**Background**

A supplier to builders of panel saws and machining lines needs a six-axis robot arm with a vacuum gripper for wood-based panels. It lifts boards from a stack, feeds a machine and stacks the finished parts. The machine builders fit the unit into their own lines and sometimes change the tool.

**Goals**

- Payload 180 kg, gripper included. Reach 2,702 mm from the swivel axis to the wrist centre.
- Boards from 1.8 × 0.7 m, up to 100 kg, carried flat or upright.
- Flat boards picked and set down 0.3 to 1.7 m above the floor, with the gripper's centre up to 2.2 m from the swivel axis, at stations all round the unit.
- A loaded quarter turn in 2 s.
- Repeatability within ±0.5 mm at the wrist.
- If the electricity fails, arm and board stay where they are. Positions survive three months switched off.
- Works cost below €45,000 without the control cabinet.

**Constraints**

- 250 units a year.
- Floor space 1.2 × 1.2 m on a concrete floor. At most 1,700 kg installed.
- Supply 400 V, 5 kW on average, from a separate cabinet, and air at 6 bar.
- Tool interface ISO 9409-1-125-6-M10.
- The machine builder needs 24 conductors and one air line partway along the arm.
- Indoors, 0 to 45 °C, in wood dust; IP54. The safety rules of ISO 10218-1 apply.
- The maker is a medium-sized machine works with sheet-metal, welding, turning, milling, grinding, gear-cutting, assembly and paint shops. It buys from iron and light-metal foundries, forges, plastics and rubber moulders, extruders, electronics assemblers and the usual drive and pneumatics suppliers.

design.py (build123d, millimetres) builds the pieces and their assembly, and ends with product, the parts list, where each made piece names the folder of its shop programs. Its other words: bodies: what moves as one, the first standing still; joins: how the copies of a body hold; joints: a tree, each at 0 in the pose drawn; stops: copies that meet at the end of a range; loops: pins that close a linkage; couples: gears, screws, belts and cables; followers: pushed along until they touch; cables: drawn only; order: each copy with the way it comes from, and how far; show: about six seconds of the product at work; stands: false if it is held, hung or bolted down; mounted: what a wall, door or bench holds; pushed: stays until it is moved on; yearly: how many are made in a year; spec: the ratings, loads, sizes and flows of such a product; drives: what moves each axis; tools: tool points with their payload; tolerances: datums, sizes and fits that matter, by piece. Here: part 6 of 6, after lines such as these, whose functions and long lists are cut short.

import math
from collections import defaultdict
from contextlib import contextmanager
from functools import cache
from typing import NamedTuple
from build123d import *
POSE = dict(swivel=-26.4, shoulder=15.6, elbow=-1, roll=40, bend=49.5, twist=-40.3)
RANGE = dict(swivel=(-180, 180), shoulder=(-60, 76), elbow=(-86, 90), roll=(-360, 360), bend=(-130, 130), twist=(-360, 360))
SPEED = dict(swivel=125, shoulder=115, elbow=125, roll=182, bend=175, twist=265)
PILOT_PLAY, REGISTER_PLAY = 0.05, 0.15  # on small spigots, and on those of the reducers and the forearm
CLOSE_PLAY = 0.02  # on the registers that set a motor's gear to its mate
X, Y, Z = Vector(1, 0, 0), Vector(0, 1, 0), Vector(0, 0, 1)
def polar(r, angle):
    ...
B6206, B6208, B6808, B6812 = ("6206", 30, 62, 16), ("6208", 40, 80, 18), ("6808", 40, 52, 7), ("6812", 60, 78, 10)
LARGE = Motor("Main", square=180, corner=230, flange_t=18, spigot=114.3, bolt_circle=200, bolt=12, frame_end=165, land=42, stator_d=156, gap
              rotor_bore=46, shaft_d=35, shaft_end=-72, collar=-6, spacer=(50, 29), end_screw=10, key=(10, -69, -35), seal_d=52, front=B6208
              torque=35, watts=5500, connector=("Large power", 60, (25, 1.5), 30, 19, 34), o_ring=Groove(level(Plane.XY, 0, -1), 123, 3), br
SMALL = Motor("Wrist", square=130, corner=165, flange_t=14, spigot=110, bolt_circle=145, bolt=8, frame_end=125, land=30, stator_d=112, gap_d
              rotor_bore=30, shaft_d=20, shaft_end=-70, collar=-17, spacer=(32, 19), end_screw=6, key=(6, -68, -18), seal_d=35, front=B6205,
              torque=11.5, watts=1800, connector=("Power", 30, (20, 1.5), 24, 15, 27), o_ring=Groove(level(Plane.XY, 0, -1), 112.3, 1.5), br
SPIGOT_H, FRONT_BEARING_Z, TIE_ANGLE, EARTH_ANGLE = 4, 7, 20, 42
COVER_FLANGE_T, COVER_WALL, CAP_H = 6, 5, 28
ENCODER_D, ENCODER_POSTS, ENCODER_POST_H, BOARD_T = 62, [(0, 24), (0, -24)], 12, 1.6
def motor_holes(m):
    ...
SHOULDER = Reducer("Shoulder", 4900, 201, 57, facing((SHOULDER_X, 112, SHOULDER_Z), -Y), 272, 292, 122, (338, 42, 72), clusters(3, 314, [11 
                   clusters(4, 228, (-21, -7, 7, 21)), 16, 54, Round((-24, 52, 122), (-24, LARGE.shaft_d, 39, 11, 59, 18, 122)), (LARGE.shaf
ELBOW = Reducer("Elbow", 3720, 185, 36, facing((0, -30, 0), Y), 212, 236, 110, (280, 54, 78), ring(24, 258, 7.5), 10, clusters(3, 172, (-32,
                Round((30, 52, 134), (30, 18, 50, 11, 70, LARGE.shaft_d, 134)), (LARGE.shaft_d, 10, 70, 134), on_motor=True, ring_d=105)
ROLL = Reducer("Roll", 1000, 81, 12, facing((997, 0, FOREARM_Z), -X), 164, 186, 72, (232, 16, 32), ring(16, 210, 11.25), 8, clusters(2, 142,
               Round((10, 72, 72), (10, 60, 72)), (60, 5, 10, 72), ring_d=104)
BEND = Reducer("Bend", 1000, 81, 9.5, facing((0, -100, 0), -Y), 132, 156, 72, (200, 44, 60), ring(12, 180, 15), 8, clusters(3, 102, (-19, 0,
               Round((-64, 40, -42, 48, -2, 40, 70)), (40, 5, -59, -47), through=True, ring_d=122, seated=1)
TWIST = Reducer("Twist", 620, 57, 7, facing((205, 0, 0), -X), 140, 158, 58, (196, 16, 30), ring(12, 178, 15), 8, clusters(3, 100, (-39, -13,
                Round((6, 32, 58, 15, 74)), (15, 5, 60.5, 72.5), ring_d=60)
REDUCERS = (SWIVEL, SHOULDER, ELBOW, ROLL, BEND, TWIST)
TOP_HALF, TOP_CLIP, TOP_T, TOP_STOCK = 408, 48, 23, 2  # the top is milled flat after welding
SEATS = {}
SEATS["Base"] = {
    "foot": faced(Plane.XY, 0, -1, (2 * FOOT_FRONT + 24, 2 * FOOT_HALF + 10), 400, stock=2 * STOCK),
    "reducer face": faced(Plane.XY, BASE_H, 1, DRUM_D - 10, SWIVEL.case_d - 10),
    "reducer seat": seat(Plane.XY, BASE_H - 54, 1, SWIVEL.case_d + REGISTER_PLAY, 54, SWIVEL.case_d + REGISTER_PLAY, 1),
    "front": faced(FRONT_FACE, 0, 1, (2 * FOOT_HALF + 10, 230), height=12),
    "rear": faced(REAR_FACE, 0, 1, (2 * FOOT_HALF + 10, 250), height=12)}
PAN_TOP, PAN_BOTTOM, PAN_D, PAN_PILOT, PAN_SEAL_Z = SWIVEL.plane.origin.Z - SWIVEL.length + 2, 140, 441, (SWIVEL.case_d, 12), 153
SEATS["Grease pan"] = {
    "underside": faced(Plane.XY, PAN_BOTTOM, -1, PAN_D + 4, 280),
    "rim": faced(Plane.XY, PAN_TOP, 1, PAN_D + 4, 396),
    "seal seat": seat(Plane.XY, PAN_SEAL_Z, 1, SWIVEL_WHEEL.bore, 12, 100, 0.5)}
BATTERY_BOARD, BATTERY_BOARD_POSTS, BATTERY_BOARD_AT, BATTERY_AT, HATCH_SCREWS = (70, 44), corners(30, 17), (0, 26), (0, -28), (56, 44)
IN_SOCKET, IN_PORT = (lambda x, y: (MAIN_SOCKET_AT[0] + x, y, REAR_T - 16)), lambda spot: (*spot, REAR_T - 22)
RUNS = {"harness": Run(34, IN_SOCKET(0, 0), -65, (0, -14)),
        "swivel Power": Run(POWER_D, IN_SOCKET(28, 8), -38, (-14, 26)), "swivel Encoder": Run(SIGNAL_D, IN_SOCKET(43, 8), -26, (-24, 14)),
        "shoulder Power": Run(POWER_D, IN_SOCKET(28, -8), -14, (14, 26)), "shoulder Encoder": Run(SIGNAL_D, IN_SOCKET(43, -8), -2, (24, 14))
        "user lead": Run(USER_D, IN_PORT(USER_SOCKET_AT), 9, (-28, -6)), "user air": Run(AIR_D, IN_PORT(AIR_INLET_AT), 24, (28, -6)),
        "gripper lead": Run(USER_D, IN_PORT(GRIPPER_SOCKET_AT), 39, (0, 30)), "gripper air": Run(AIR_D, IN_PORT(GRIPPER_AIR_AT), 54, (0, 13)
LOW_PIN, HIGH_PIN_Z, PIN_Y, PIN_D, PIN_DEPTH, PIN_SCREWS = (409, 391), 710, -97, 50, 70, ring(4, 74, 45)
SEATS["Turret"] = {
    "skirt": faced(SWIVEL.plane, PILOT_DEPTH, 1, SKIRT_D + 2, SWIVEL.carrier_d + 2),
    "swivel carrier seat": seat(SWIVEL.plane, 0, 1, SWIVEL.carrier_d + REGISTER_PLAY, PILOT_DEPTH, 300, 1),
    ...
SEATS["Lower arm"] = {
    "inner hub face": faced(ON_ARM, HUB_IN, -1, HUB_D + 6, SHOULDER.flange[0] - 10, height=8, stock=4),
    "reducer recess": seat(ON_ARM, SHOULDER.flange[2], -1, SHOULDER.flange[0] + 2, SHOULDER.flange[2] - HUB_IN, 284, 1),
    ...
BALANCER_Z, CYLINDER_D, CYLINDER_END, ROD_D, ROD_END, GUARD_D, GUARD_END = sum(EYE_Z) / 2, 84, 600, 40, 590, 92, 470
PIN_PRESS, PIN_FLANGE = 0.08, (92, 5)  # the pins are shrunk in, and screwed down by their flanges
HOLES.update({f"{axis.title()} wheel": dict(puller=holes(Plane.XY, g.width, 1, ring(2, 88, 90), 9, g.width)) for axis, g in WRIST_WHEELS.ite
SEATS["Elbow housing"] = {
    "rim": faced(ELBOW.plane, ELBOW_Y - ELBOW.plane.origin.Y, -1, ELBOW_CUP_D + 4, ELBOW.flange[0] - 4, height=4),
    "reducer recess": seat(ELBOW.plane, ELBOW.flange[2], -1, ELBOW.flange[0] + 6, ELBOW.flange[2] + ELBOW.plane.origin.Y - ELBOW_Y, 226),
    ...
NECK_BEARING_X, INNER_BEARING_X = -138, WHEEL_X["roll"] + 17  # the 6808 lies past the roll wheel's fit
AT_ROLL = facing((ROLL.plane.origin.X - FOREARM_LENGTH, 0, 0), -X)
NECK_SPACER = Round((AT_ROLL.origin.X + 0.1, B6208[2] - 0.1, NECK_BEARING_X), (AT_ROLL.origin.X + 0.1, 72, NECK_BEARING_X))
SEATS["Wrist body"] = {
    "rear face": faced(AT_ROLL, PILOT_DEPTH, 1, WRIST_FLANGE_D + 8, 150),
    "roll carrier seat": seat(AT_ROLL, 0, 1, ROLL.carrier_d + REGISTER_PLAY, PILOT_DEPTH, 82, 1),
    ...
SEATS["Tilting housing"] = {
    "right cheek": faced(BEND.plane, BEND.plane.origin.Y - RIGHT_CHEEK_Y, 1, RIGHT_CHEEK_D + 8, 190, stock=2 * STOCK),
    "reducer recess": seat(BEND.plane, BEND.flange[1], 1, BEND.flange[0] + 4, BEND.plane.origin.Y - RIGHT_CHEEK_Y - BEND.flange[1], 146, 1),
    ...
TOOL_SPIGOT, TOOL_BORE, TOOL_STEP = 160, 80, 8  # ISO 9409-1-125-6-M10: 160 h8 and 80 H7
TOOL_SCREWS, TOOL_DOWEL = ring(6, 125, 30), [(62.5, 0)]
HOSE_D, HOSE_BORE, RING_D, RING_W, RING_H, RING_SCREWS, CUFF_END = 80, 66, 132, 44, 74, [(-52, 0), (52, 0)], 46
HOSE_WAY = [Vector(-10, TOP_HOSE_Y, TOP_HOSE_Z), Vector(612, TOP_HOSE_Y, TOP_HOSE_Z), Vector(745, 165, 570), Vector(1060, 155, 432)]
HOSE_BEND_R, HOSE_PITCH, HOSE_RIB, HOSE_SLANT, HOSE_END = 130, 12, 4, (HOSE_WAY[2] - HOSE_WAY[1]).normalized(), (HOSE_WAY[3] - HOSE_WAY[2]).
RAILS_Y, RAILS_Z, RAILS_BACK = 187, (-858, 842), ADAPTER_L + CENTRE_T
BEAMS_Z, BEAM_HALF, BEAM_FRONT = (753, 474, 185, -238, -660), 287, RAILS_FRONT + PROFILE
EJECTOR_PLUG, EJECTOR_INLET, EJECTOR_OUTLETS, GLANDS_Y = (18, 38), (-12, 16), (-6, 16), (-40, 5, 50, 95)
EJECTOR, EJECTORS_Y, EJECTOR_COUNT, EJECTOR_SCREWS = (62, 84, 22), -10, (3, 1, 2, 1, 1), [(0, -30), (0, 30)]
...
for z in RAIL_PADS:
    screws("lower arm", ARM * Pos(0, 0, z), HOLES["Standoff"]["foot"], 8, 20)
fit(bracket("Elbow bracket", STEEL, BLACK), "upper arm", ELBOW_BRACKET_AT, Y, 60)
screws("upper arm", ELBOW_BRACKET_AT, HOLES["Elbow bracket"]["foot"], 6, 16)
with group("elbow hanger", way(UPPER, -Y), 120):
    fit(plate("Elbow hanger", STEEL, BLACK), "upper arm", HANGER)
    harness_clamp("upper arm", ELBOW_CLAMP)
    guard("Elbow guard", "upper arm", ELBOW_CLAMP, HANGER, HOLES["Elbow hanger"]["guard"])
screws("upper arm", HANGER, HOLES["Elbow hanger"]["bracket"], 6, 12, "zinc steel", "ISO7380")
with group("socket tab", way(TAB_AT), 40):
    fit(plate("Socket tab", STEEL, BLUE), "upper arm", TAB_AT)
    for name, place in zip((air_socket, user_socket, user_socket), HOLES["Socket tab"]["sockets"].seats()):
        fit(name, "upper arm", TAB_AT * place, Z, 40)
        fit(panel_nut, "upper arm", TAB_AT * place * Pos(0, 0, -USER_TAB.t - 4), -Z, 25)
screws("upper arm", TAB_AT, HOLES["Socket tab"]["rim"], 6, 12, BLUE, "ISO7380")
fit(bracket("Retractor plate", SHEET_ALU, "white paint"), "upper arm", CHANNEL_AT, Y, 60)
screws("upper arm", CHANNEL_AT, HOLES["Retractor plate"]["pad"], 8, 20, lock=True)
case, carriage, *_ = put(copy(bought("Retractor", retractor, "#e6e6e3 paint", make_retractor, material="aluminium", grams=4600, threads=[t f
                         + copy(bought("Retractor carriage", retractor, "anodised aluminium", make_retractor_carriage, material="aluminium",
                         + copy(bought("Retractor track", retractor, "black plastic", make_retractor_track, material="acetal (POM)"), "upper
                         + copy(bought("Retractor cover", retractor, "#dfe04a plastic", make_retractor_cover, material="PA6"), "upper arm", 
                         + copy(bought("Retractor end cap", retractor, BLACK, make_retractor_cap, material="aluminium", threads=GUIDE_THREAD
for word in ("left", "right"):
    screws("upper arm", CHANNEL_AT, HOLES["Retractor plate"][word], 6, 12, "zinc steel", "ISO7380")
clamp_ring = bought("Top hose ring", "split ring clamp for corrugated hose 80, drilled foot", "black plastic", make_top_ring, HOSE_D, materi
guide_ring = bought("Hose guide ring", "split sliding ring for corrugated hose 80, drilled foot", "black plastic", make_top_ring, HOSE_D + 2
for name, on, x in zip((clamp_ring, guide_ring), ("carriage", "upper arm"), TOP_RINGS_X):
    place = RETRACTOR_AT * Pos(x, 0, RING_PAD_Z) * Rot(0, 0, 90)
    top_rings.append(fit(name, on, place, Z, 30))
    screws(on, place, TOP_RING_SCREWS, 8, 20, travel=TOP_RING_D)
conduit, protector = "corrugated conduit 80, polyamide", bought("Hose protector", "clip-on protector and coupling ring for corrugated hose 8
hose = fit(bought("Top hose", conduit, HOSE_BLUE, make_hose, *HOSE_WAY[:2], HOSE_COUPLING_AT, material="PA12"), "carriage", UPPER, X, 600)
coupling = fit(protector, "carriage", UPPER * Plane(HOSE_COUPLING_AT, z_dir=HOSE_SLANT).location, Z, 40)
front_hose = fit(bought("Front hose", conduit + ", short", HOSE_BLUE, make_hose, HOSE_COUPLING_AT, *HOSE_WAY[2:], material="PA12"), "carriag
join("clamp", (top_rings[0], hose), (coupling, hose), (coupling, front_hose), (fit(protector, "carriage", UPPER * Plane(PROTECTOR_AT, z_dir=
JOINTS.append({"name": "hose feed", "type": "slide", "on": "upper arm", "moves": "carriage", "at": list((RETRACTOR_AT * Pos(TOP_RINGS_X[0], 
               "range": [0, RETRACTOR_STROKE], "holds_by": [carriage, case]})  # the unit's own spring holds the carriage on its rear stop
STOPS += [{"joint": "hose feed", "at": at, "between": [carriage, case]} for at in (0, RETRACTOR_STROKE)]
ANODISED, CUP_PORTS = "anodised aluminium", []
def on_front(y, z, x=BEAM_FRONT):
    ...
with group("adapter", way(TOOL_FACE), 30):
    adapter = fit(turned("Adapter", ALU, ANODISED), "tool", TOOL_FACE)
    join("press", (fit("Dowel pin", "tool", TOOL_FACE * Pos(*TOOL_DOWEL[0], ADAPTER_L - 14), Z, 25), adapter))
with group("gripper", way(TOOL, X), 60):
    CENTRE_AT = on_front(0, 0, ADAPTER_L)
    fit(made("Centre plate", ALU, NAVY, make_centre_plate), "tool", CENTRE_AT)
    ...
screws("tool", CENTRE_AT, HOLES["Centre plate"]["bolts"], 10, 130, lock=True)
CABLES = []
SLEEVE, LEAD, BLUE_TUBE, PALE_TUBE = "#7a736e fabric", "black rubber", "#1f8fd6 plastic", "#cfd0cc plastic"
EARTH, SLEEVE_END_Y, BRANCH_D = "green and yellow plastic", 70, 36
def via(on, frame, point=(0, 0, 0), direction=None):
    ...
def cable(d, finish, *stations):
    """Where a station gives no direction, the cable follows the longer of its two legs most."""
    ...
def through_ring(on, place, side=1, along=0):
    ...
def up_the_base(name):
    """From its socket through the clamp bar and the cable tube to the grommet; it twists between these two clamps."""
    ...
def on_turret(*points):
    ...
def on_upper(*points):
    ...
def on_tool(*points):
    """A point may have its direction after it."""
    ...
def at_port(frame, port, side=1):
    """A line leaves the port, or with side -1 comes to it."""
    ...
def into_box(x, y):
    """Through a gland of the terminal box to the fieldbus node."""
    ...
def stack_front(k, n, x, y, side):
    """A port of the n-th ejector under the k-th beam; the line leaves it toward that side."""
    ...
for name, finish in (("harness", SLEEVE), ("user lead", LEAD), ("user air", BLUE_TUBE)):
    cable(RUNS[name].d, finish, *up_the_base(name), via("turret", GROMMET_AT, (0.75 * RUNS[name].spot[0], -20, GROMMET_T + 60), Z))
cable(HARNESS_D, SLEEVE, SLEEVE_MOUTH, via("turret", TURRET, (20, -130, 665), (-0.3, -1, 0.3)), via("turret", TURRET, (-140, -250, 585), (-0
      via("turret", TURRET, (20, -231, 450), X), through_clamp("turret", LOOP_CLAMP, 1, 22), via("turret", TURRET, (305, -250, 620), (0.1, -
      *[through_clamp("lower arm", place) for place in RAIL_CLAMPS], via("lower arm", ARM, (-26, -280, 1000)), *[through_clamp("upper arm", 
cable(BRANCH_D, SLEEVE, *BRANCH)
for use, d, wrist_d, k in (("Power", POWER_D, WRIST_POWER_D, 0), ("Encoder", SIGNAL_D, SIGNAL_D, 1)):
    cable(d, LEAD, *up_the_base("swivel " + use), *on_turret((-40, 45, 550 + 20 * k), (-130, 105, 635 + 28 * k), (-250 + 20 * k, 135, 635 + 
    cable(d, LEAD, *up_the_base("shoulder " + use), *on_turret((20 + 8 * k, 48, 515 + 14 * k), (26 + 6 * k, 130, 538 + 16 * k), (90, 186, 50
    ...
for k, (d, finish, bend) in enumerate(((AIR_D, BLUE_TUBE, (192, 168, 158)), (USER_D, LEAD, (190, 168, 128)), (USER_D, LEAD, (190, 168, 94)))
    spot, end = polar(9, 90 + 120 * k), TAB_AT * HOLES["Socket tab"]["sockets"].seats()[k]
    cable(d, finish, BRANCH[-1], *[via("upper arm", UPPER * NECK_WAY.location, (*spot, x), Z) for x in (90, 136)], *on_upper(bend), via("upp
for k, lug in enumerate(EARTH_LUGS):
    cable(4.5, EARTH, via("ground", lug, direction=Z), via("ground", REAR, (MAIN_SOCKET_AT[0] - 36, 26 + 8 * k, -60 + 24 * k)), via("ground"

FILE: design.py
# ---------------------------------------------------------------- inside the motors
for m, on, at, lug in ((v["size"], v["on"], v["at"], v["lug"]) for v in MOTORS.values()):
    power, signal, wall, board = (*(motor_holes(m)[k].face.origin.Z for k in ("power", "signal")), m.cover_d / 2 - COVER_WALL, m.brake_end() + ENCODER_POST_H + BOARD_T)
    lead, low = m.lead(), m.brake_z() + 3
    laid_round = lambda r, side, *stations: [via(on, at, (*polar(r, angle), z), (*polar(side, angle + 90), 0)) for angle, z in stations]  # slack to lift the cover by 100
    cable(3, LEAD, via(on, at, (wall, 0, power - 3), -X), *laid_round(lead - 1.5, -1, (-25, power), (-60, power), (-95, power)), *laid_round(lead - 1.5, 1, (-95, low), (-60, low), (-25, low + 4)),
          via(on, at, (lead, 0, low - 4), -Z), via(on, at, (lead, 0, m.stack[1] + 10), -Z))
    cable(3, EARTH, via(on, lug, direction=Z), *laid_round(lead + 2.5, -1, (0, low + 8), (-40, low), (-75, low), (-110, low)), *laid_round(lead + 2.5, 1, (-110, power + 3), (-70, power + 3), (-30, power + 3)), via(on, at, (wall, -3, power + 3), X))
    cable(2, LEAD, via(on, at, (wall, 3, power + 3), -X), *laid_round(lead, 1, *[(angle, power + 3) for angle in (25, 65, 105, 145)]), via(on, at, (*polar(m.brake[0] / 2, 165), power + 3), (*polar(-1, 165), 0)))
    cable(2, LEAD, via(on, at, (m.cap_d / 2 - COVER_WALL, 0, signal), -X), *laid_round(22, 1, *[(angle, signal + 5) for angle in (60, 140, 220, 300)]), via(on, at, (ENCODER_D / 2 - 7, 0, board), -Z))
cable(3, LEAD, via("ground", HATCH, (BATTERY_AT[0], BATTERY_AT[1] + 8, -17), -Z), via("ground", HATCH, (10, 0, -36)), via("ground", BATTERY_BOARD_PLACE, (22, 0, BOARD_T + 6), -Z))
cable(3, LEAD, via("ground", BATTERY_BOARD_PLACE, (-22, 0, BOARD_T + 6), Z), via("ground", REAR, (110, 62, -85)), via("ground", REAR, (-60, 52, -50)), via("ground", REAR, IN_SOCKET(-28, 12), Z))  # with slack for the hatch

# ---------------------------------------------------------------- the corrugated hose, where it flexes, and what it carries
LOWER_HOSE = [*[through_ring("turret", LOOP_RING, -1, y) for y in (CUFF_END, -25)], via("turret", TURRET, (236, -372, 554), (1, -0.5, 0.25)), via("turret", TURRET, (322, -422, 672), (0.05, 0.15, 1)), via("lower arm", TURRET, (324, -401, 810), (0.2, 0.05, 1)),
              *[through_ring("lower arm", ARM_RINGS[0], 1, y) for y in (-25, CUFF_END)]]
REAR_HOSE = [*[through_ring("lower arm", ARM_RINGS[1], -1, y) for y in (CUFF_END, -25)], via("lower arm", ARM, (-20, -440, 1180), Z), *on_upper((-110, -365, 345)), via("upper arm", UPPER, (-215, -150, 505), (0, 0.85, 0.55)),
             via("carriage", UPPER, HOSE_WAY[0], X)]
TOP_HOSE = [via("carriage", UPPER, HOSE_WAY[k] + run * along, run) for k, run, along in ((1, X, -60), (1, HOSE_SLANT, 60), (2, HOSE_SLANT, -60), (2, HOSE_END, 60))]
WRIST_HOSE = [via("carriage", UPPER, HOSE_WAY[3], HOSE_END), *on_upper((1275, 205, 335)), *on_tool((30, 130, -20)), *[through_ring("tool", TOOL_RING, 1, y) for y in (-25, CUFF_END)]]
for run in (LOWER_HOSE, REAR_HOSE, WRIST_HOSE):  # between the two rings of the rail the lines run bare
    cable(HOSE_D, HOSE_BLUE, *run)
BOX_TOP, AIR_LANE = (RAILS_BACK - BOX_STRIP.t - 45, BOX_STRIPS_Z[0] + 84), (155, 158)
for k, (name, finish, end) in enumerate((("gripper lead", LEAD, into_box(0, GLANDS_Y[0])),
                                         ("gripper air", BLUE_TUBE, [*on_tool((75, 85, -395), (140, 140, -385), (*AIR_LANE, -290), (*AIR_LANE, 690), (170, 158, 785)), at_port(VALVE_AT, VALVE_INLET, -1)]))):
    in_the_hose = [(on, p + way(TOOL, Y) * (9 - 18 * k), direction) for on, p, direction in LOWER_HOSE + REAR_HOSE + TOP_HOSE + WRIST_HOSE]
    cable(RUNS[name].d, finish, *up_the_base(name), *on_turret((6 + 8 * k, 30 - 17 * k, 500), (30 + 14 * k, -70, 585), (-50 + 14 * k, -175, 600), (-95 + 14 * k, -285, 565)), *in_the_hose, *end)

# ---------------------------------------------------------------- tubes and leads of the gripper
cable(5, LEAD, at_port(VALVE_AT, VALVE_PLUG), *on_tool((128, -55, 806), (132, 60, 802), (150, 125, 770), (154, 131, 640), (154, 131, -340)), *into_box(0, GLANDS_Y[3] + 3))
for port, end, between in zip(CYLINDER_PORTS, LIFT_PORTS, ([(222, 40, 790), (232, 120, 792)], [(186, 52, 788), (150, 104, 788), (106, 136, 800), (92, 160, 845), (124, 176, 895), (176, 194, 922)])):
    cable(6, BLUE_TUBE, at_port(VALVE_AT, port), *on_tool(*between), at_port(on_front(*FOAM_AT), end, -1))
lane = 0
for k, z in enumerate(BEAMS_Z):
    behind = (116.5 + 6.5 * k, 158)
    run = [(*behind, 690), *[(*behind, z + 150)] * (k > 1), (150, 60, z + 25), (158, -95, z - 2), (180, -125, z - 32)] if k else [(184, -134, z - 10)]
    cable(6, BLUE_TUBE, at_port(VALVE_AT, STACK_PORTS[k]), *[via("tool", TOOL, (116 + 11 * k, 158, 785), -Z)] * (k > 0), *on_tool(*run), stack_front(k, 0, EJECTOR_INLET[0], 1 - EJECTOR[1] / 2 - EJECTOR_INLET[1], 1))
    for n in range(EJECTOR_COUNT[k]):
        x, lane = BEAM_FRONT + 5, lane + 1
        down, under = (126 + 6 * (lane % 5), 140 + 6 * (lane // 5)), z + 6 * n - 6
        run = [(150, 112, z - 80), (*down, z - 170), (*down, -330)] if z > 0 else [(150, 105, z - 80)] if z > BOX_TOP[1] else [(160, 100, z - 30), (135, 80, z + 70), (128, 75, -455), (98, 82, -420)]
        cable(4.5, LEAD, stack_front(k, n, EJECTOR_PLUG[0], 1 - EJECTOR[1] / 2 - EJECTOR_PLUG[1], -1), *on_tool((246, -135 - 22 * n, z - 36 - 12 * n),
              *([(x, -95, under), (x, 50, under), (x - 12, 92 + 6 * n, z - 46)] if k != 1 else [(215, -120, z - 78), (170, 0, z - 85)]), *run), *into_box(3 * (lane % 3 - 1), GLANDS_Y[1 + lane // 3]))
    ports = [p for p in CUP_PORTS if -60 < (TOOL.inverse() * p).position.Z - z < 130] + [on_front(*FOAM_AT) * FOAM_PORT.location] * (k == 0)
    for j, port in enumerate(ports):
        n, (_, y, end_z) = j % EJECTOR_COUNT[k], (TOOL.inverse() * port).position
        low, outlet = z - 110 - EJECTOR_COUNT[k] * 12 - 10 * j, EJECTOR_OUTLETS[j // EJECTOR_COUNT[k]]
        if end_z > z + 100 and y > 0:
            between = [(262, 96, z - 10), (305, 124, z + 135)]
        elif y > 150:
            between = [(236, (y + 60) / 2, low + 25)]
        elif y > 0:
            between = [(224, y + 66, z - 92, 0.2, 0, -1), (240, y + 33, z - 128, 0.3, -1, 0)]
        elif k == 0:  # along the front of the first beam
            lift = 4 if end_z > z + 50 else -5
            between = [(246, 96 + lift, z - 42), *[(254, along, z + lift) for along in (36, -96)], *([(254, y + 68, z + 95, 0, -0.1, 1), (250, y + 32, z + 158, 0, -1, 0)] if lift > 0 else [(250, y + 45, z - 70)])]
        else:
            between = [(226, 78, low + 40), (232, 15, low), (245, y + 75, low + 5)]
        cable(8, PALE_TUBE, stack_front(k, n, outlet, EJECTOR[1] / 2 + 15, 1), *on_tool(*between), via("tool", port, direction=-Z))
if __name__ == "__main__":
    assembly = Compound(children=[
        *copies("Floor plate"),  # Floor plate
        *copies("Column half"),  # Column half
        *copies("Top plate"),  # Top plate
        *copies("Drain plug"),  # Drain plug
        *copies("Round foot pin"),  # Round foot pin
        *copies("Flattened foot pin"),  # Flattened foot pin
        *copies("Anchor stud"),  # Anchor stud
        *copies("Anchor washer"),  # Anchor washer
        *copies("Anchor nut"),  # Anchor nut
        *copies("Hexagon bolt M16x45"),  # Hexagon bolt M16x45
        *copies("Base"),  # Base
        *copies("Stop lever"),  # Stop lever
        *copies("Stop pin"),  # Stop pin
        *copies("Swivel reducer case"),  # Swivel reducer case
        *copies("Swivel reducer input"),  # Swivel reducer input
        *copies("Swivel reducer carrier"),  # Swivel reducer carrier
        *copies("Swivel reducer discs"),  # Swivel reducer discs
        *copies("Swivel reducer crankshaft"),  # Swivel reducer crankshaft
        *copies("Swivel reducer seal"),  # Swivel reducer seal
        *copies("Swivel reducer main bearing inner ring"),  # Swivel reducer main bearing inner ring
        *copies("Swivel reducer main bearing outer ring"),  # Swivel reducer main bearing outer ring
        *copies("Swivel case O-ring"),  # Swivel case O-ring
        *copies("Swivel carrier O-ring"),  # Swivel carrier O-ring
        *copies("Painted cap screw M12x45"),  # Painted cap screw M12x45
        *copies("Swivel wheel"),  # Swivel wheel
        *copies("Cap screw M8x40, thread lock"),  # Cap screw M8x40, thread lock
        *copies("Tube seal"),  # Tube seal
        *copies("Turret"),  # Turret
        *copies("Cap screw M16x160"),  # Cap screw M16x160
        *copies("Pan O-ring"),  # Pan O-ring
        *copies("Grease pan"),  # Grease pan
        *copies("Grease plug"),  # Grease plug
        *copies("Cap screw M6x40"),  # Cap screw M6x40
        *copies("Foot washer"),  # Foot washer
        *copies("Cap screw M20x70"),  # Cap screw M20x70
        *copies("Cable tube"),  # Cable tube
        *copies("Tube grommet"),  # Tube grommet
        *copies("Cap screw M6x30, thread lock"),  # Cap screw M6x30, thread lock
        *copies("Swivel pinion"),  # Swivel pinion
        *copies("Main motor flange"),  # Main motor flange
        *copies("Main motor seal"),  # Main motor seal
        *copies("Main motor shaft"),  # Main motor shaft
        *copies("Bearing 6208 inner ring"),  # Bearing 6208 inner ring
        *copies("Bearing 6208 outer ring"),  # Bearing 6208 outer ring
        *copies("Main motor rotor"),  # Main motor rotor
        *copies("Bearing 6206 inner ring"),  # Bearing 6206 inner ring
        *copies("Bearing 6206 outer ring"),  # Bearing 6206 outer ring
        *copies("Main motor frame"),  # Main motor frame
        *copies("Main motor stator"),  # Main motor stator
        *copies("Main motor windings"),  # Main motor windings
        *copies("Stator pin"),  # Stator pin
        *copies("Cap screw M6x20"),  # Cap screw M6x20
        *copies("Main motor shield"),  # Main motor shield
        *copies("Earth lug M4"),  # Earth lug M4
        *copies("Cap screw M4x8, thread lock"),  # Cap screw M4x8, thread lock
        *copies("Key 8x20"),  # Key 8x20
        *copies("Main motor brake"),  # Main motor brake
        *copies("Main motor brake disc"),  # Main motor brake disc
        *copies("Encoder magnet"),  # Encoder magnet
        *copies("Encoder board"),  # Encoder board
        *copies("Board standoff"),  # Board standoff
        *copies("Cap screw M3x6"),  # Cap screw M3x6
        *copies("Main motor cover"),  # Main motor cover
        *copies("Encoder socket"),  # Encoder socket
        *copies("Large power socket"),  # Large power socket
        *copies("Cap screw M6x30"),  # Cap screw M6x30
        *copies("Encoder plug"),  # Encoder plug
        *copies("Large power plug"),  # Large power plug
        *copies("Main motor O-ring"),  # Main motor O-ring
        *copies("Key 10x34"),  # Key 10x34
        *copies("Main motor spacer"),  # Main motor spacer
        *copies("Main pinion washer"),  # Main pinion washer
        *copies("Button screw M10x25, thread lock"),  # Button screw M10x25, thread lock
        *copies("Cap screw M12x35"),  # Cap screw M12x35
        *copies("Front gasket"),  # Front gasket
        *copies("Front cover"),  # Front cover
        *copies("Painted button screw M6x12, thread lock"),  # Painted button screw M6x12, thread lock
        *copies("Earth lug M6"),  # Earth lug M6
        *copies("Cap screw M6x8, thread lock"),  # Cap screw M6x8, thread lock
        *copies("Connector gasket"),  # Connector gasket
        *copies("Connector plate"),  # Connector plate
        *copies("Main socket"),  # Main socket
        *copies("Cap screw M4x10"),  # Cap screw M4x10
        *copies("Panel nut"),  # Panel nut
        *copies("User socket"),  # User socket
        *copies("Air coupling"),  # Air coupling
        *copies("Bar post"),  # Bar post
        *copies("Painted button screw M6x16, thread lock"),  # Painted button screw M6x16, thread lock
        *copies("Clamp bar"),  # Clamp bar
        *copies("Hatch gasket"),  # Hatch gasket
        *copies("Battery hatch"),  # Battery hatch
        *copies("Cap screw M4x12"),  # Cap screw M4x12
        *copies("Battery board"),  # Battery board
        *copies("Encoder battery"),  # Encoder battery
        *copies("Cap screw M4x6, thread lock"),  # Cap screw M4x6, thread lock
        *copies("Shoulder reducer case"),  # Shoulder reducer case
        *copies("Shoulder reducer input"),  # Shoulder reducer input
        *copies("Shoulder reducer carrier"),  # Shoulder reducer carrier
        *copies("Shoulder reducer discs"),  # Shoulder reducer discs
        *copies("Shoulder reducer crankshaft"),  # Shoulder reducer crankshaft
        *copies("Shoulder reducer seal"),  # Shoulder reducer seal
        *copies("Shoulder reducer main bearing inner ring"),  # Shoulder reducer main bearing inner ring
        *copies("Shoulder reducer main bearing outer ring"),  # Shoulder reducer main bearing outer ring
        *copies("Shoulder case O-ring"),  # Shoulder case O-ring
        *copies("Shoulder carrier O-ring"),  # Shoulder carrier O-ring
        *copies("Cap screw M16x60"),  # Cap screw M16x60
        *copies("Cap screw M10x40, thread lock"),  # Cap screw M10x40, thread lock
        *copies("Lower arm"),  # Lower arm
        *copies("Stop buffer"),  # Stop buffer
        *copies("Painted cap screw M12x110"),  # Painted cap screw M12x110
        *copies("Balancer pin"),  # Balancer pin
        *copies("Balancer cylinder"),  # Balancer cylinder
        *copies("Balancer rod"),  # Balancer rod
        *copies("Bearing 22208 inner ring"),  # Bearing 22208 inner ring
        *copies("Bearing 22208 outer ring"),  # Bearing 22208 outer ring
        *copies("Pin washer"),  # Pin washer
        *copies("Cap screw M12x25, thread lock"),  # Cap screw M12x25, thread lock
        *copies("Eye cap"),  # Eye cap
        *copies("Painted button screw M6x20"),  # Painted button screw M6x20
        *copies("Elbow housing"),  # Elbow housing
        *copies("Elbow reducer case"),  # Elbow reducer case
        *copies("Elbow reducer input"),  # Elbow reducer input
        *copies("Elbow reducer carrier"),  # Elbow reducer carrier
        *copies("Elbow reducer discs"),  # Elbow reducer discs
        *copies("Elbow reducer crankshaft"),  # Elbow reducer crankshaft
        *copies("Elbow reducer seal"),  # Elbow reducer seal
        *copies("Elbow reducer main bearing inner ring"),  # Elbow reducer main bearing inner ring
        *copies("Elbow reducer main bearing outer ring"),  # Elbow reducer main bearing outer ring
        *copies("Elbow case O-ring"),  # Elbow case O-ring
        *copies("Elbow carrier O-ring"),  # Elbow carrier O-ring
        *copies("Cap screw M10x45"),  # Cap screw M10x45
        *copies("Painted cap screw M12x70"),  # Painted cap screw M12x70
        *copies("Flush grease plug"),  # Flush grease plug
        *copies("Forearm"),  # Forearm
        *copies("Painted cap screw M10x40"),  # Painted cap screw M10x40
        *copies("Seal carrier"),  # Seal carrier
        *copies("Roll shaft seal"),  # Roll shaft seal
        *copies("Cap screw M6x25"),  # Cap screw M6x25
        *copies("Roll reducer case"),  # Roll reducer case
        *copies("Roll reducer input"),  # Roll reducer input
        *copies("Roll reducer carrier"),  # Roll reducer carrier
        *copies("Roll reducer discs"),  # Roll reducer discs
        *copies("Roll reducer crankshaft"),  # Roll reducer crankshaft
        *copies("Roll reducer seal"),  # Roll reducer seal
        *copies("Roll reducer main bearing inner ring"),  # Roll reducer main bearing inner ring
        *copies("Roll reducer main bearing outer ring"),  # Roll reducer main bearing outer ring
        *copies("Roll case O-ring"),  # Roll case O-ring
        *copies("Roll carrier O-ring"),  # Roll carrier O-ring
        *copies("Painted cap screw M8x35"),  # Painted cap screw M8x35
        *copies("Roll shaft"),  # Roll shaft
        *copies("Bearing 6013 inner ring"),  # Bearing 6013 inner ring
        *copies("Bearing 6013 outer ring"),  # Bearing 6013 outer ring
        *copies("Key 5x12"),  # Key 5x12
        *copies("Key 5x50"),  # Key 5x50
        *copies("Retaining washer"),  # Retaining washer
        *copies("Button screw M6x12, thread lock"),  # Button screw M6x12, thread lock
        *copies("Wrist body"),  # Wrist body
        *copies("Bend shaft"),  # Bend shaft
        *copies("Pinion spacer"),  # Pinion spacer
        *copies("Shim pack 40x2"),  # Shim pack 40x2
        *copies("Large bevel gear"),  # Large bevel gear
        *copies("Steady bush"),  # Steady bush
        *copies("Needle bearing"),  # Needle bearing
        *copies("Twist shaft"),  # Twist shaft
        *copies("Twist stub"),  # Twist stub
        *copies("Stub pin"),  # Stub pin
        *copies("Thrust bearing"),  # Thrust bearing
        *copies("Shim pack 2"),  # Shim pack 2
        *copies("Small bevel gear"),  # Small bevel gear
        *copies("Neck spacer"),  # Neck spacer
        *copies("Painted cap screw M10x35"),  # Painted cap screw M10x35
        *copies("Bearing 6808 inner ring"),  # Bearing 6808 inner ring
        *copies("Bearing 6808 outer ring"),  # Bearing 6808 outer ring
        *copies("Bearing spacer"),  # Bearing spacer
        *copies("Roll wheel"),  # Roll wheel
        *copies("Bend wheel"),  # Bend wheel
        *copies("Thrust washer"),  # Thrust washer
        *copies("Twist wheel"),  # Twist wheel
        *copies("Shim pack 17x2"),  # Shim pack 17x2
        *copies("Bearing 6003 inner ring"),  # Bearing 6003 inner ring
        *copies("Bearing 6003 outer ring"),  # Bearing 6003 outer ring
        *copies("Plate dowel"),  # Plate dowel
        *copies("Motor plate"),  # Motor plate
        *copies("Cap screw M8x20, thread lock"),  # Cap screw M8x20, thread lock
        *copies("Wrist pinion"),  # Wrist pinion
        *copies("Wrist motor flange"),  # Wrist motor flange
        *copies("Wrist motor seal"),  # Wrist motor seal
        *copies("Wrist motor shaft"),  # Wrist motor shaft
        *copies("Bearing 6205 inner ring"),  # Bearing 6205 inner ring
        *copies("Bearing 6205 outer ring"),  # Bearing 6205 outer ring

        *copies("Wrist motor rotor"),  # Wrist motor rotor
        *copies("Bearing 6204 inner ring"),  # Bearing 6204 inner ring
        *copies("Bearing 6204 outer ring"),  # Bearing 6204 outer ring
        *copies("Wrist motor frame"),  # Wrist motor frame
        *copies("Wrist motor stator"),  # Wrist motor stator
        *copies("Wrist motor windings"),  # Wrist motor windings
        *copies("Cap screw M4x16"),  # Cap screw M4x16
        *copies("Wrist motor shield"),  # Wrist motor shield
        *copies("Key 5x14"),  # Key 5x14
        *copies("Wrist motor brake"),  # Wrist motor brake
        *copies("Wrist motor brake disc"),  # Wrist motor brake disc
        *copies("Cap screw M4x35"),  # Cap screw M4x35
        *copies("Wrist motor cover"),  # Wrist motor cover
        *copies("Power socket"),  # Power socket
        *copies("Cap screw M4x25"),  # Cap screw M4x25
        *copies("Power plug"),  # Power plug
        *copies("Wrist motor O-ring"),  # Wrist motor O-ring
        *copies("Key 6x50"),  # Key 6x50
        *copies("Wrist motor spacer"),  # Wrist motor spacer
        *copies("Wrist pinion washer"),  # Wrist pinion washer
        *copies("Cap screw M8x25"),  # Cap screw M8x25
        *copies("Tilting housing"),  # Tilting housing
        *copies("Fork seal"),  # Fork seal
        *copies("Bend reducer case"),  # Bend reducer case
        *copies("Bend reducer input"),  # Bend reducer input
        *copies("Bend reducer carrier"),  # Bend reducer carrier
        *copies("Bend reducer discs"),  # Bend reducer discs
        *copies("Bend reducer crankshaft"),  # Bend reducer crankshaft
        *copies("Bend reducer seal"),  # Bend reducer seal
        *copies("Bend reducer main bearing inner ring"),  # Bend reducer main bearing inner ring
        *copies("Bend reducer main bearing outer ring"),  # Bend reducer main bearing outer ring
        *copies("Bend case O-ring"),  # Bend case O-ring
        *copies("Bend carrier O-ring"),  # Bend carrier O-ring
        *copies("Cap screw M10x90"),  # Cap screw M10x90
        *copies("Cap screw M8x35"),  # Cap screw M8x35
        *copies("Round cover"),  # Round cover
        *copies("Painted cap screw M6x25"),  # Painted cap screw M6x25
        *copies("Bearing 6812 inner ring"),  # Bearing 6812 inner ring
        *copies("Bearing 6812 outer ring"),  # Bearing 6812 outer ring
        *copies("Gear sleeve"),  # Gear sleeve
        *copies("Cross shaft"),  # Cross shaft
        *copies("Bearing 6004 inner ring"),  # Bearing 6004 inner ring
        *copies("Bearing 6004 outer ring"),  # Bearing 6004 outer ring
        *copies("Shim pack 1"),  # Shim pack 1
        *copies("Key 6x14"),  # Key 6x14
        *copies("Twist gear"),  # Twist gear
        *copies("Sleeve screw, thread lock"),  # Sleeve screw, thread lock
        *copies("Idler pin"),  # Idler pin
        *copies("Idler spacer"),  # Idler spacer
        *copies("Twist idler"),  # Twist idler
        *copies("Idler washer"),  # Idler washer
        *copies("Gear cover"),  # Gear cover
        *copies("Painted cap screw M6x20"),  # Painted cap screw M6x20
        *copies("Twist reducer case"),  # Twist reducer case
        *copies("Twist reducer input"),  # Twist reducer input
        *copies("Twist reducer carrier"),  # Twist reducer carrier
        *copies("Twist reducer discs"),  # Twist reducer discs
        *copies("Twist reducer crankshaft"),  # Twist reducer crankshaft
        *copies("Twist reducer seal"),  # Twist reducer seal
        *copies("Twist reducer main bearing inner ring"),  # Twist reducer main bearing inner ring
        *copies("Twist reducer main bearing outer ring"),  # Twist reducer main bearing outer ring
        *copies("Twist case O-ring"),  # Twist case O-ring
        *copies("Twist carrier O-ring"),  # Twist carrier O-ring
        *copies("Shim pack 15x1"),  # Shim pack 15x1
        *copies("Painted cap screw M8x30"),  # Painted cap screw M8x30
        *copies("Tool flange"),  # Tool flange
        *copies("Dowel pin"),  # Dowel pin
        *copies("Flange plug"),  # Flange plug
        *copies("Hose ring"),  # Hose ring
        *copies("Loop bracket"),  # Loop bracket
        *copies("Harness clamp"),  # Harness clamp
        *copies("Cap screw M6x10, thread lock"),  # Cap screw M6x10, thread lock
        *copies("Cap screw M8x16, thread lock"),  # Cap screw M8x16, thread lock
        *copies("Harness rail"),  # Harness rail
        *copies("Standoff"),  # Standoff
        *copies("Button screw M6x10, thread lock"),  # Button screw M6x10, thread lock
        *copies("Cap screw M6x16, thread lock"),  # Cap screw M6x16, thread lock
        *copies("Nut M6"),  # Nut M6
        *copies("Guard spacer"),  # Guard spacer
        *copies("Button screw M6x16, thread lock"),  # Button screw M6x16, thread lock
        *copies("Arm guard"),  # Arm guard
        *copies("Elbow bracket"),  # Elbow bracket
        *copies("Cap screw M6x16"),  # Cap screw M6x16
        *copies("Elbow hanger"),  # Elbow hanger
        *copies("Button screw M6x16"),  # Button screw M6x16
        *copies("Elbow guard"),  # Elbow guard
        *copies("Button screw M6x12"),  # Button screw M6x12
        *copies("Socket tab"),  # Socket tab
        *copies("Retractor plate"),  # Retractor plate
        *copies("Retractor"),  # Retractor
        *copies("Retractor carriage"),  # Retractor carriage
        *copies("Retractor track"),  # Retractor track
        *copies("Retractor cover"),  # Retractor cover
        *copies("Retractor end cap"),  # Retractor end cap
        *copies("Top hose ring"),  # Top hose ring
        *copies("Hose guide ring"),  # Hose guide ring
        *copies("Cap screw M8x20"),  # Cap screw M8x20
        *copies("Hose protector"),  # Hose protector
        *copies("Top hose"),  # Top hose
        *copies("Front hose"),  # Front hose
        *copies("Adapter"),  # Adapter
        *copies("Centre plate"),  # Centre plate
        *copies("Rail"),  # Rail
        *copies("Slot nut"),  # Slot nut
        *copies("Button screw M8x25"),  # Button screw M8x25
        *copies("Cross beam"),  # Cross beam
        *copies("Cable clip"),  # Cable clip
        *copies("End cap"),  # End cap
        *copies("Ejector bracket"),  # Ejector bracket
        *copies("Button screw M8x14, thread lock"),  # Button screw M8x14, thread lock
        *copies("Ejector"),  # Ejector
        *copies("Blanking stopper"),  # Blanking stopper
        *copies("Cap screw M4x70"),  # Cap screw M4x70
        *copies("Cup outrigger"),  # Cup outrigger
        *copies("Button screw M8x16, thread lock"),  # Button screw M8x16, thread lock
        *copies("Foam outrigger"),  # Foam outrigger
        *copies("Area gripper"),  # Area gripper
        *copies("Foam pad"),  # Foam pad
        *copies("Cup holder"),  # Cup holder
        *copies("Large suction cup"),  # Large suction cup
        *copies("Large cup insert"),  # Large cup insert
        *copies("Large cup stem"),  # Large cup stem
        *copies("Tube fitting"),  # Tube fitting
        *copies("Small suction cup"),  # Small suction cup
        *copies("Small cup insert"),  # Small cup insert
        *copies("Small cup stem"),  # Small cup stem
        *copies("Nut M8"),  # Nut M8
        *copies("Angle bracket"),  # Angle bracket
        *copies("Cap screw M4x30"),  # Cap screw M4x30
        *copies("Cable duct"),  # Cable duct
        *copies("Cap screw M4x50"),  # Cap screw M4x50
        *copies("Box strip"),  # Box strip
        *copies("Valve terminal"),  # Valve terminal
        *copies("End plate"),  # End plate
        *copies("Cap screw M5x16, thread lock"),  # Cap screw M5x16, thread lock
        *copies("Terminal box"),  # Terminal box
        *copies("Fieldbus node"),  # Fieldbus node
        *copies("Cap screw M10x130, thread lock"),  # Cap screw M10x130, thread lock
    ])

GEARING = dict(swivel=(SWIVEL_RATIO, 0.82), shoulder=(SHOULDER.ratio, 0.85), elbow=(ELBOW.ratio, 0.85),
               roll=(ROLL.ratio * WRIST_STAGE, 0.8), bend=((BEND.ratio - 1) * WRIST_STAGE, 0.78), twist=(TWIST.ratio * WRIST_STAGE, 0.74))  # ratio, efficiency
PEAK = 2.5  # times the rated torque: what the reducers allow for starts and stops, and where the drives limit the current
RATED = {name: min(round(MOTORS[name]["size"].torque * ratio * efficiency, -1), r.torque) for (name, (ratio, efficiency)), r in zip(GEARING.items(), REDUCERS)}  # the lesser of motor and reducer
ARM_KG, PEDESTAL_KG, GRIPPER_KG = 1020, 420, 50

TOLERANCES = {name: {"general": "ISO 2768-mK", "features": [{"at": list(s.floor.offset(s.height / 2).origin), "d": s.size, "size": "H7", "ra": 1.6} for s in seats.values() if s.lead]} for name, seats in SEATS.items()}
for m in (LARGE, SMALL):  # the pilots that line up a motor's bearings
    for word, z, d, band in (("frame", sum(m.stack) / 2, m.stator_d, "H7"), ("flange", m.flange_t + 1.5, m.stator_d - PILOT_PLAY, "h7"), ("shield", m.frame_end - 1.5, m.stator_d - PILOT_PLAY, "h7")):
        TOLERANCES[f"{m.name} motor {word}"] = {"general": "ISO 2768-mK", "features": [{"at": [0, 0, z], "d": d, "size": band, "ra": 1.6}]}
for name, features in {
        "Tool flange": [{"at": [0, 0, -TOOL_STEP / 2], "d": TOOL_BORE, "size": "H7", "ra": 1.6}, {"at": [0, 0, -TOOL_STEP / 2], "d": TOOL_SPIGOT, "size": "h8", "ra": 1.6}, {"at": [*TOOL_DOWEL[0], -5], "d": 10, "size": "H7"}],
        "Grease pan": [{"at": [0, 0, PAN_TOP - PAN_PILOT[1] / 2], "d": PAN_PILOT[0], "size": "h7", "ra": 1.6}],
        "Top plate": [{"at": [0, 200, TOP_T], "place": 0.2, "ra": 3.2}],
        "Balancer pin": [{"at": [0, 0, -PIN_DEPTH / 2], "d": PIN_D + PIN_PRESS, "size": "js6", "ra": 0.8}],
        "Neck spacer": [{"at": [38, 0, NECK_SPACER.outer[0]], "place": 0.03}],
        "Wrist body": [{"at": [NECK_BEARING_X + B6208[3], 38.5, 0], "place": 0.03}],
        **{f"{m.name} motor flange": [{"at": [0, 0, -SPIGOT_H / 2], "d": m.spigot - CLOSE_PLAY, "size": "js6", "ra": 1.6}] for m in (LARGE, SMALL)}}.items():
    TOLERANCES.setdefault(name, {"general": "ISO 2768-mK", "features": []})["features"] += features
TOLERANCES["Neck spacer"]["datums"], TOLERANCES["Wrist body"]["datums"] = [[38, 0, NECK_BEARING_X]], [[AT_ROLL.origin.X, 60, 0]]

product = {
    "name": "Six-axis industrial robot arm with vacuum panel gripper",
    "yearly": 250,
    "pieces": PIECES,
    "bodies": dict(BODIES),
    "joins": JOINS,
    "joints": sorted(JOINTS, key=lambda j: list(RANGE).index(j["name"]) if j["name"] in RANGE else len(RANGE)),
    "stops": STOPS,
    "couples": COUPLES,
    "followers": [{"joint": "swivel stop", "between": [lever, "Turret-1"], "pushed": True}],
    "loops": [{"between": ["balancer rod", "turret"], "at": list((LOW * Pos(0, 0, BALANCER_Z)).position), "axis": list(way(LOW))}],
    "drives": [{"joint": name, "by": MOTORS[name]["by"], "rated": RATED[name], "peak": PEAK * RATED[name], "speed": SPEED[name], "brake": True,
                **({"with": {"bend": "roll", "twist": "bend"}[name]} if name in ("bend", "twist") else {})} for name in GEARING],
    "tools": [{"on": "Tool flange-1", "at": list(TOOL.position), "payload_kg": 180}],  # the gripper is part of the 180 kg
    "tolerances": TOLERANCES,
    "cables": CABLES,
    "order": STEPS[0],
    "stands": False,
    "mounted": [floor_plate, *studs],
    "show": [{"move": {"swivel": -35, "shoulder": 25, "elbow": -12, "roll": -POSE["roll"], "bend": 36.4 - POSE["bend"], "twist": -POSE["twist"]}, "seconds": 1.6},
             {"move": {"shoulder": -10, "elbow": 0, "bend": 83.4 - POSE["bend"]}, "seconds": 1},
             {"move": {"swivel": 150, "twist": 90 - POSE["twist"]}, "seconds": 1.8},
             {"move": {"shoulder": 25, "elbow": -12, "bend": 36.4 - POSE["bend"]}, "seconds": 1},
             {"move": {name: 0 for name in RANGE}, "seconds": 1.8}],
    "spec": {"grams": 1000 * (ARM_KG + PEDESTAL_KG + GRIPPER_KG), "volts": 400, "watts": 5000, "ip": 54, "mates": [["Tool flange-1", "PCD 125"]]},
}
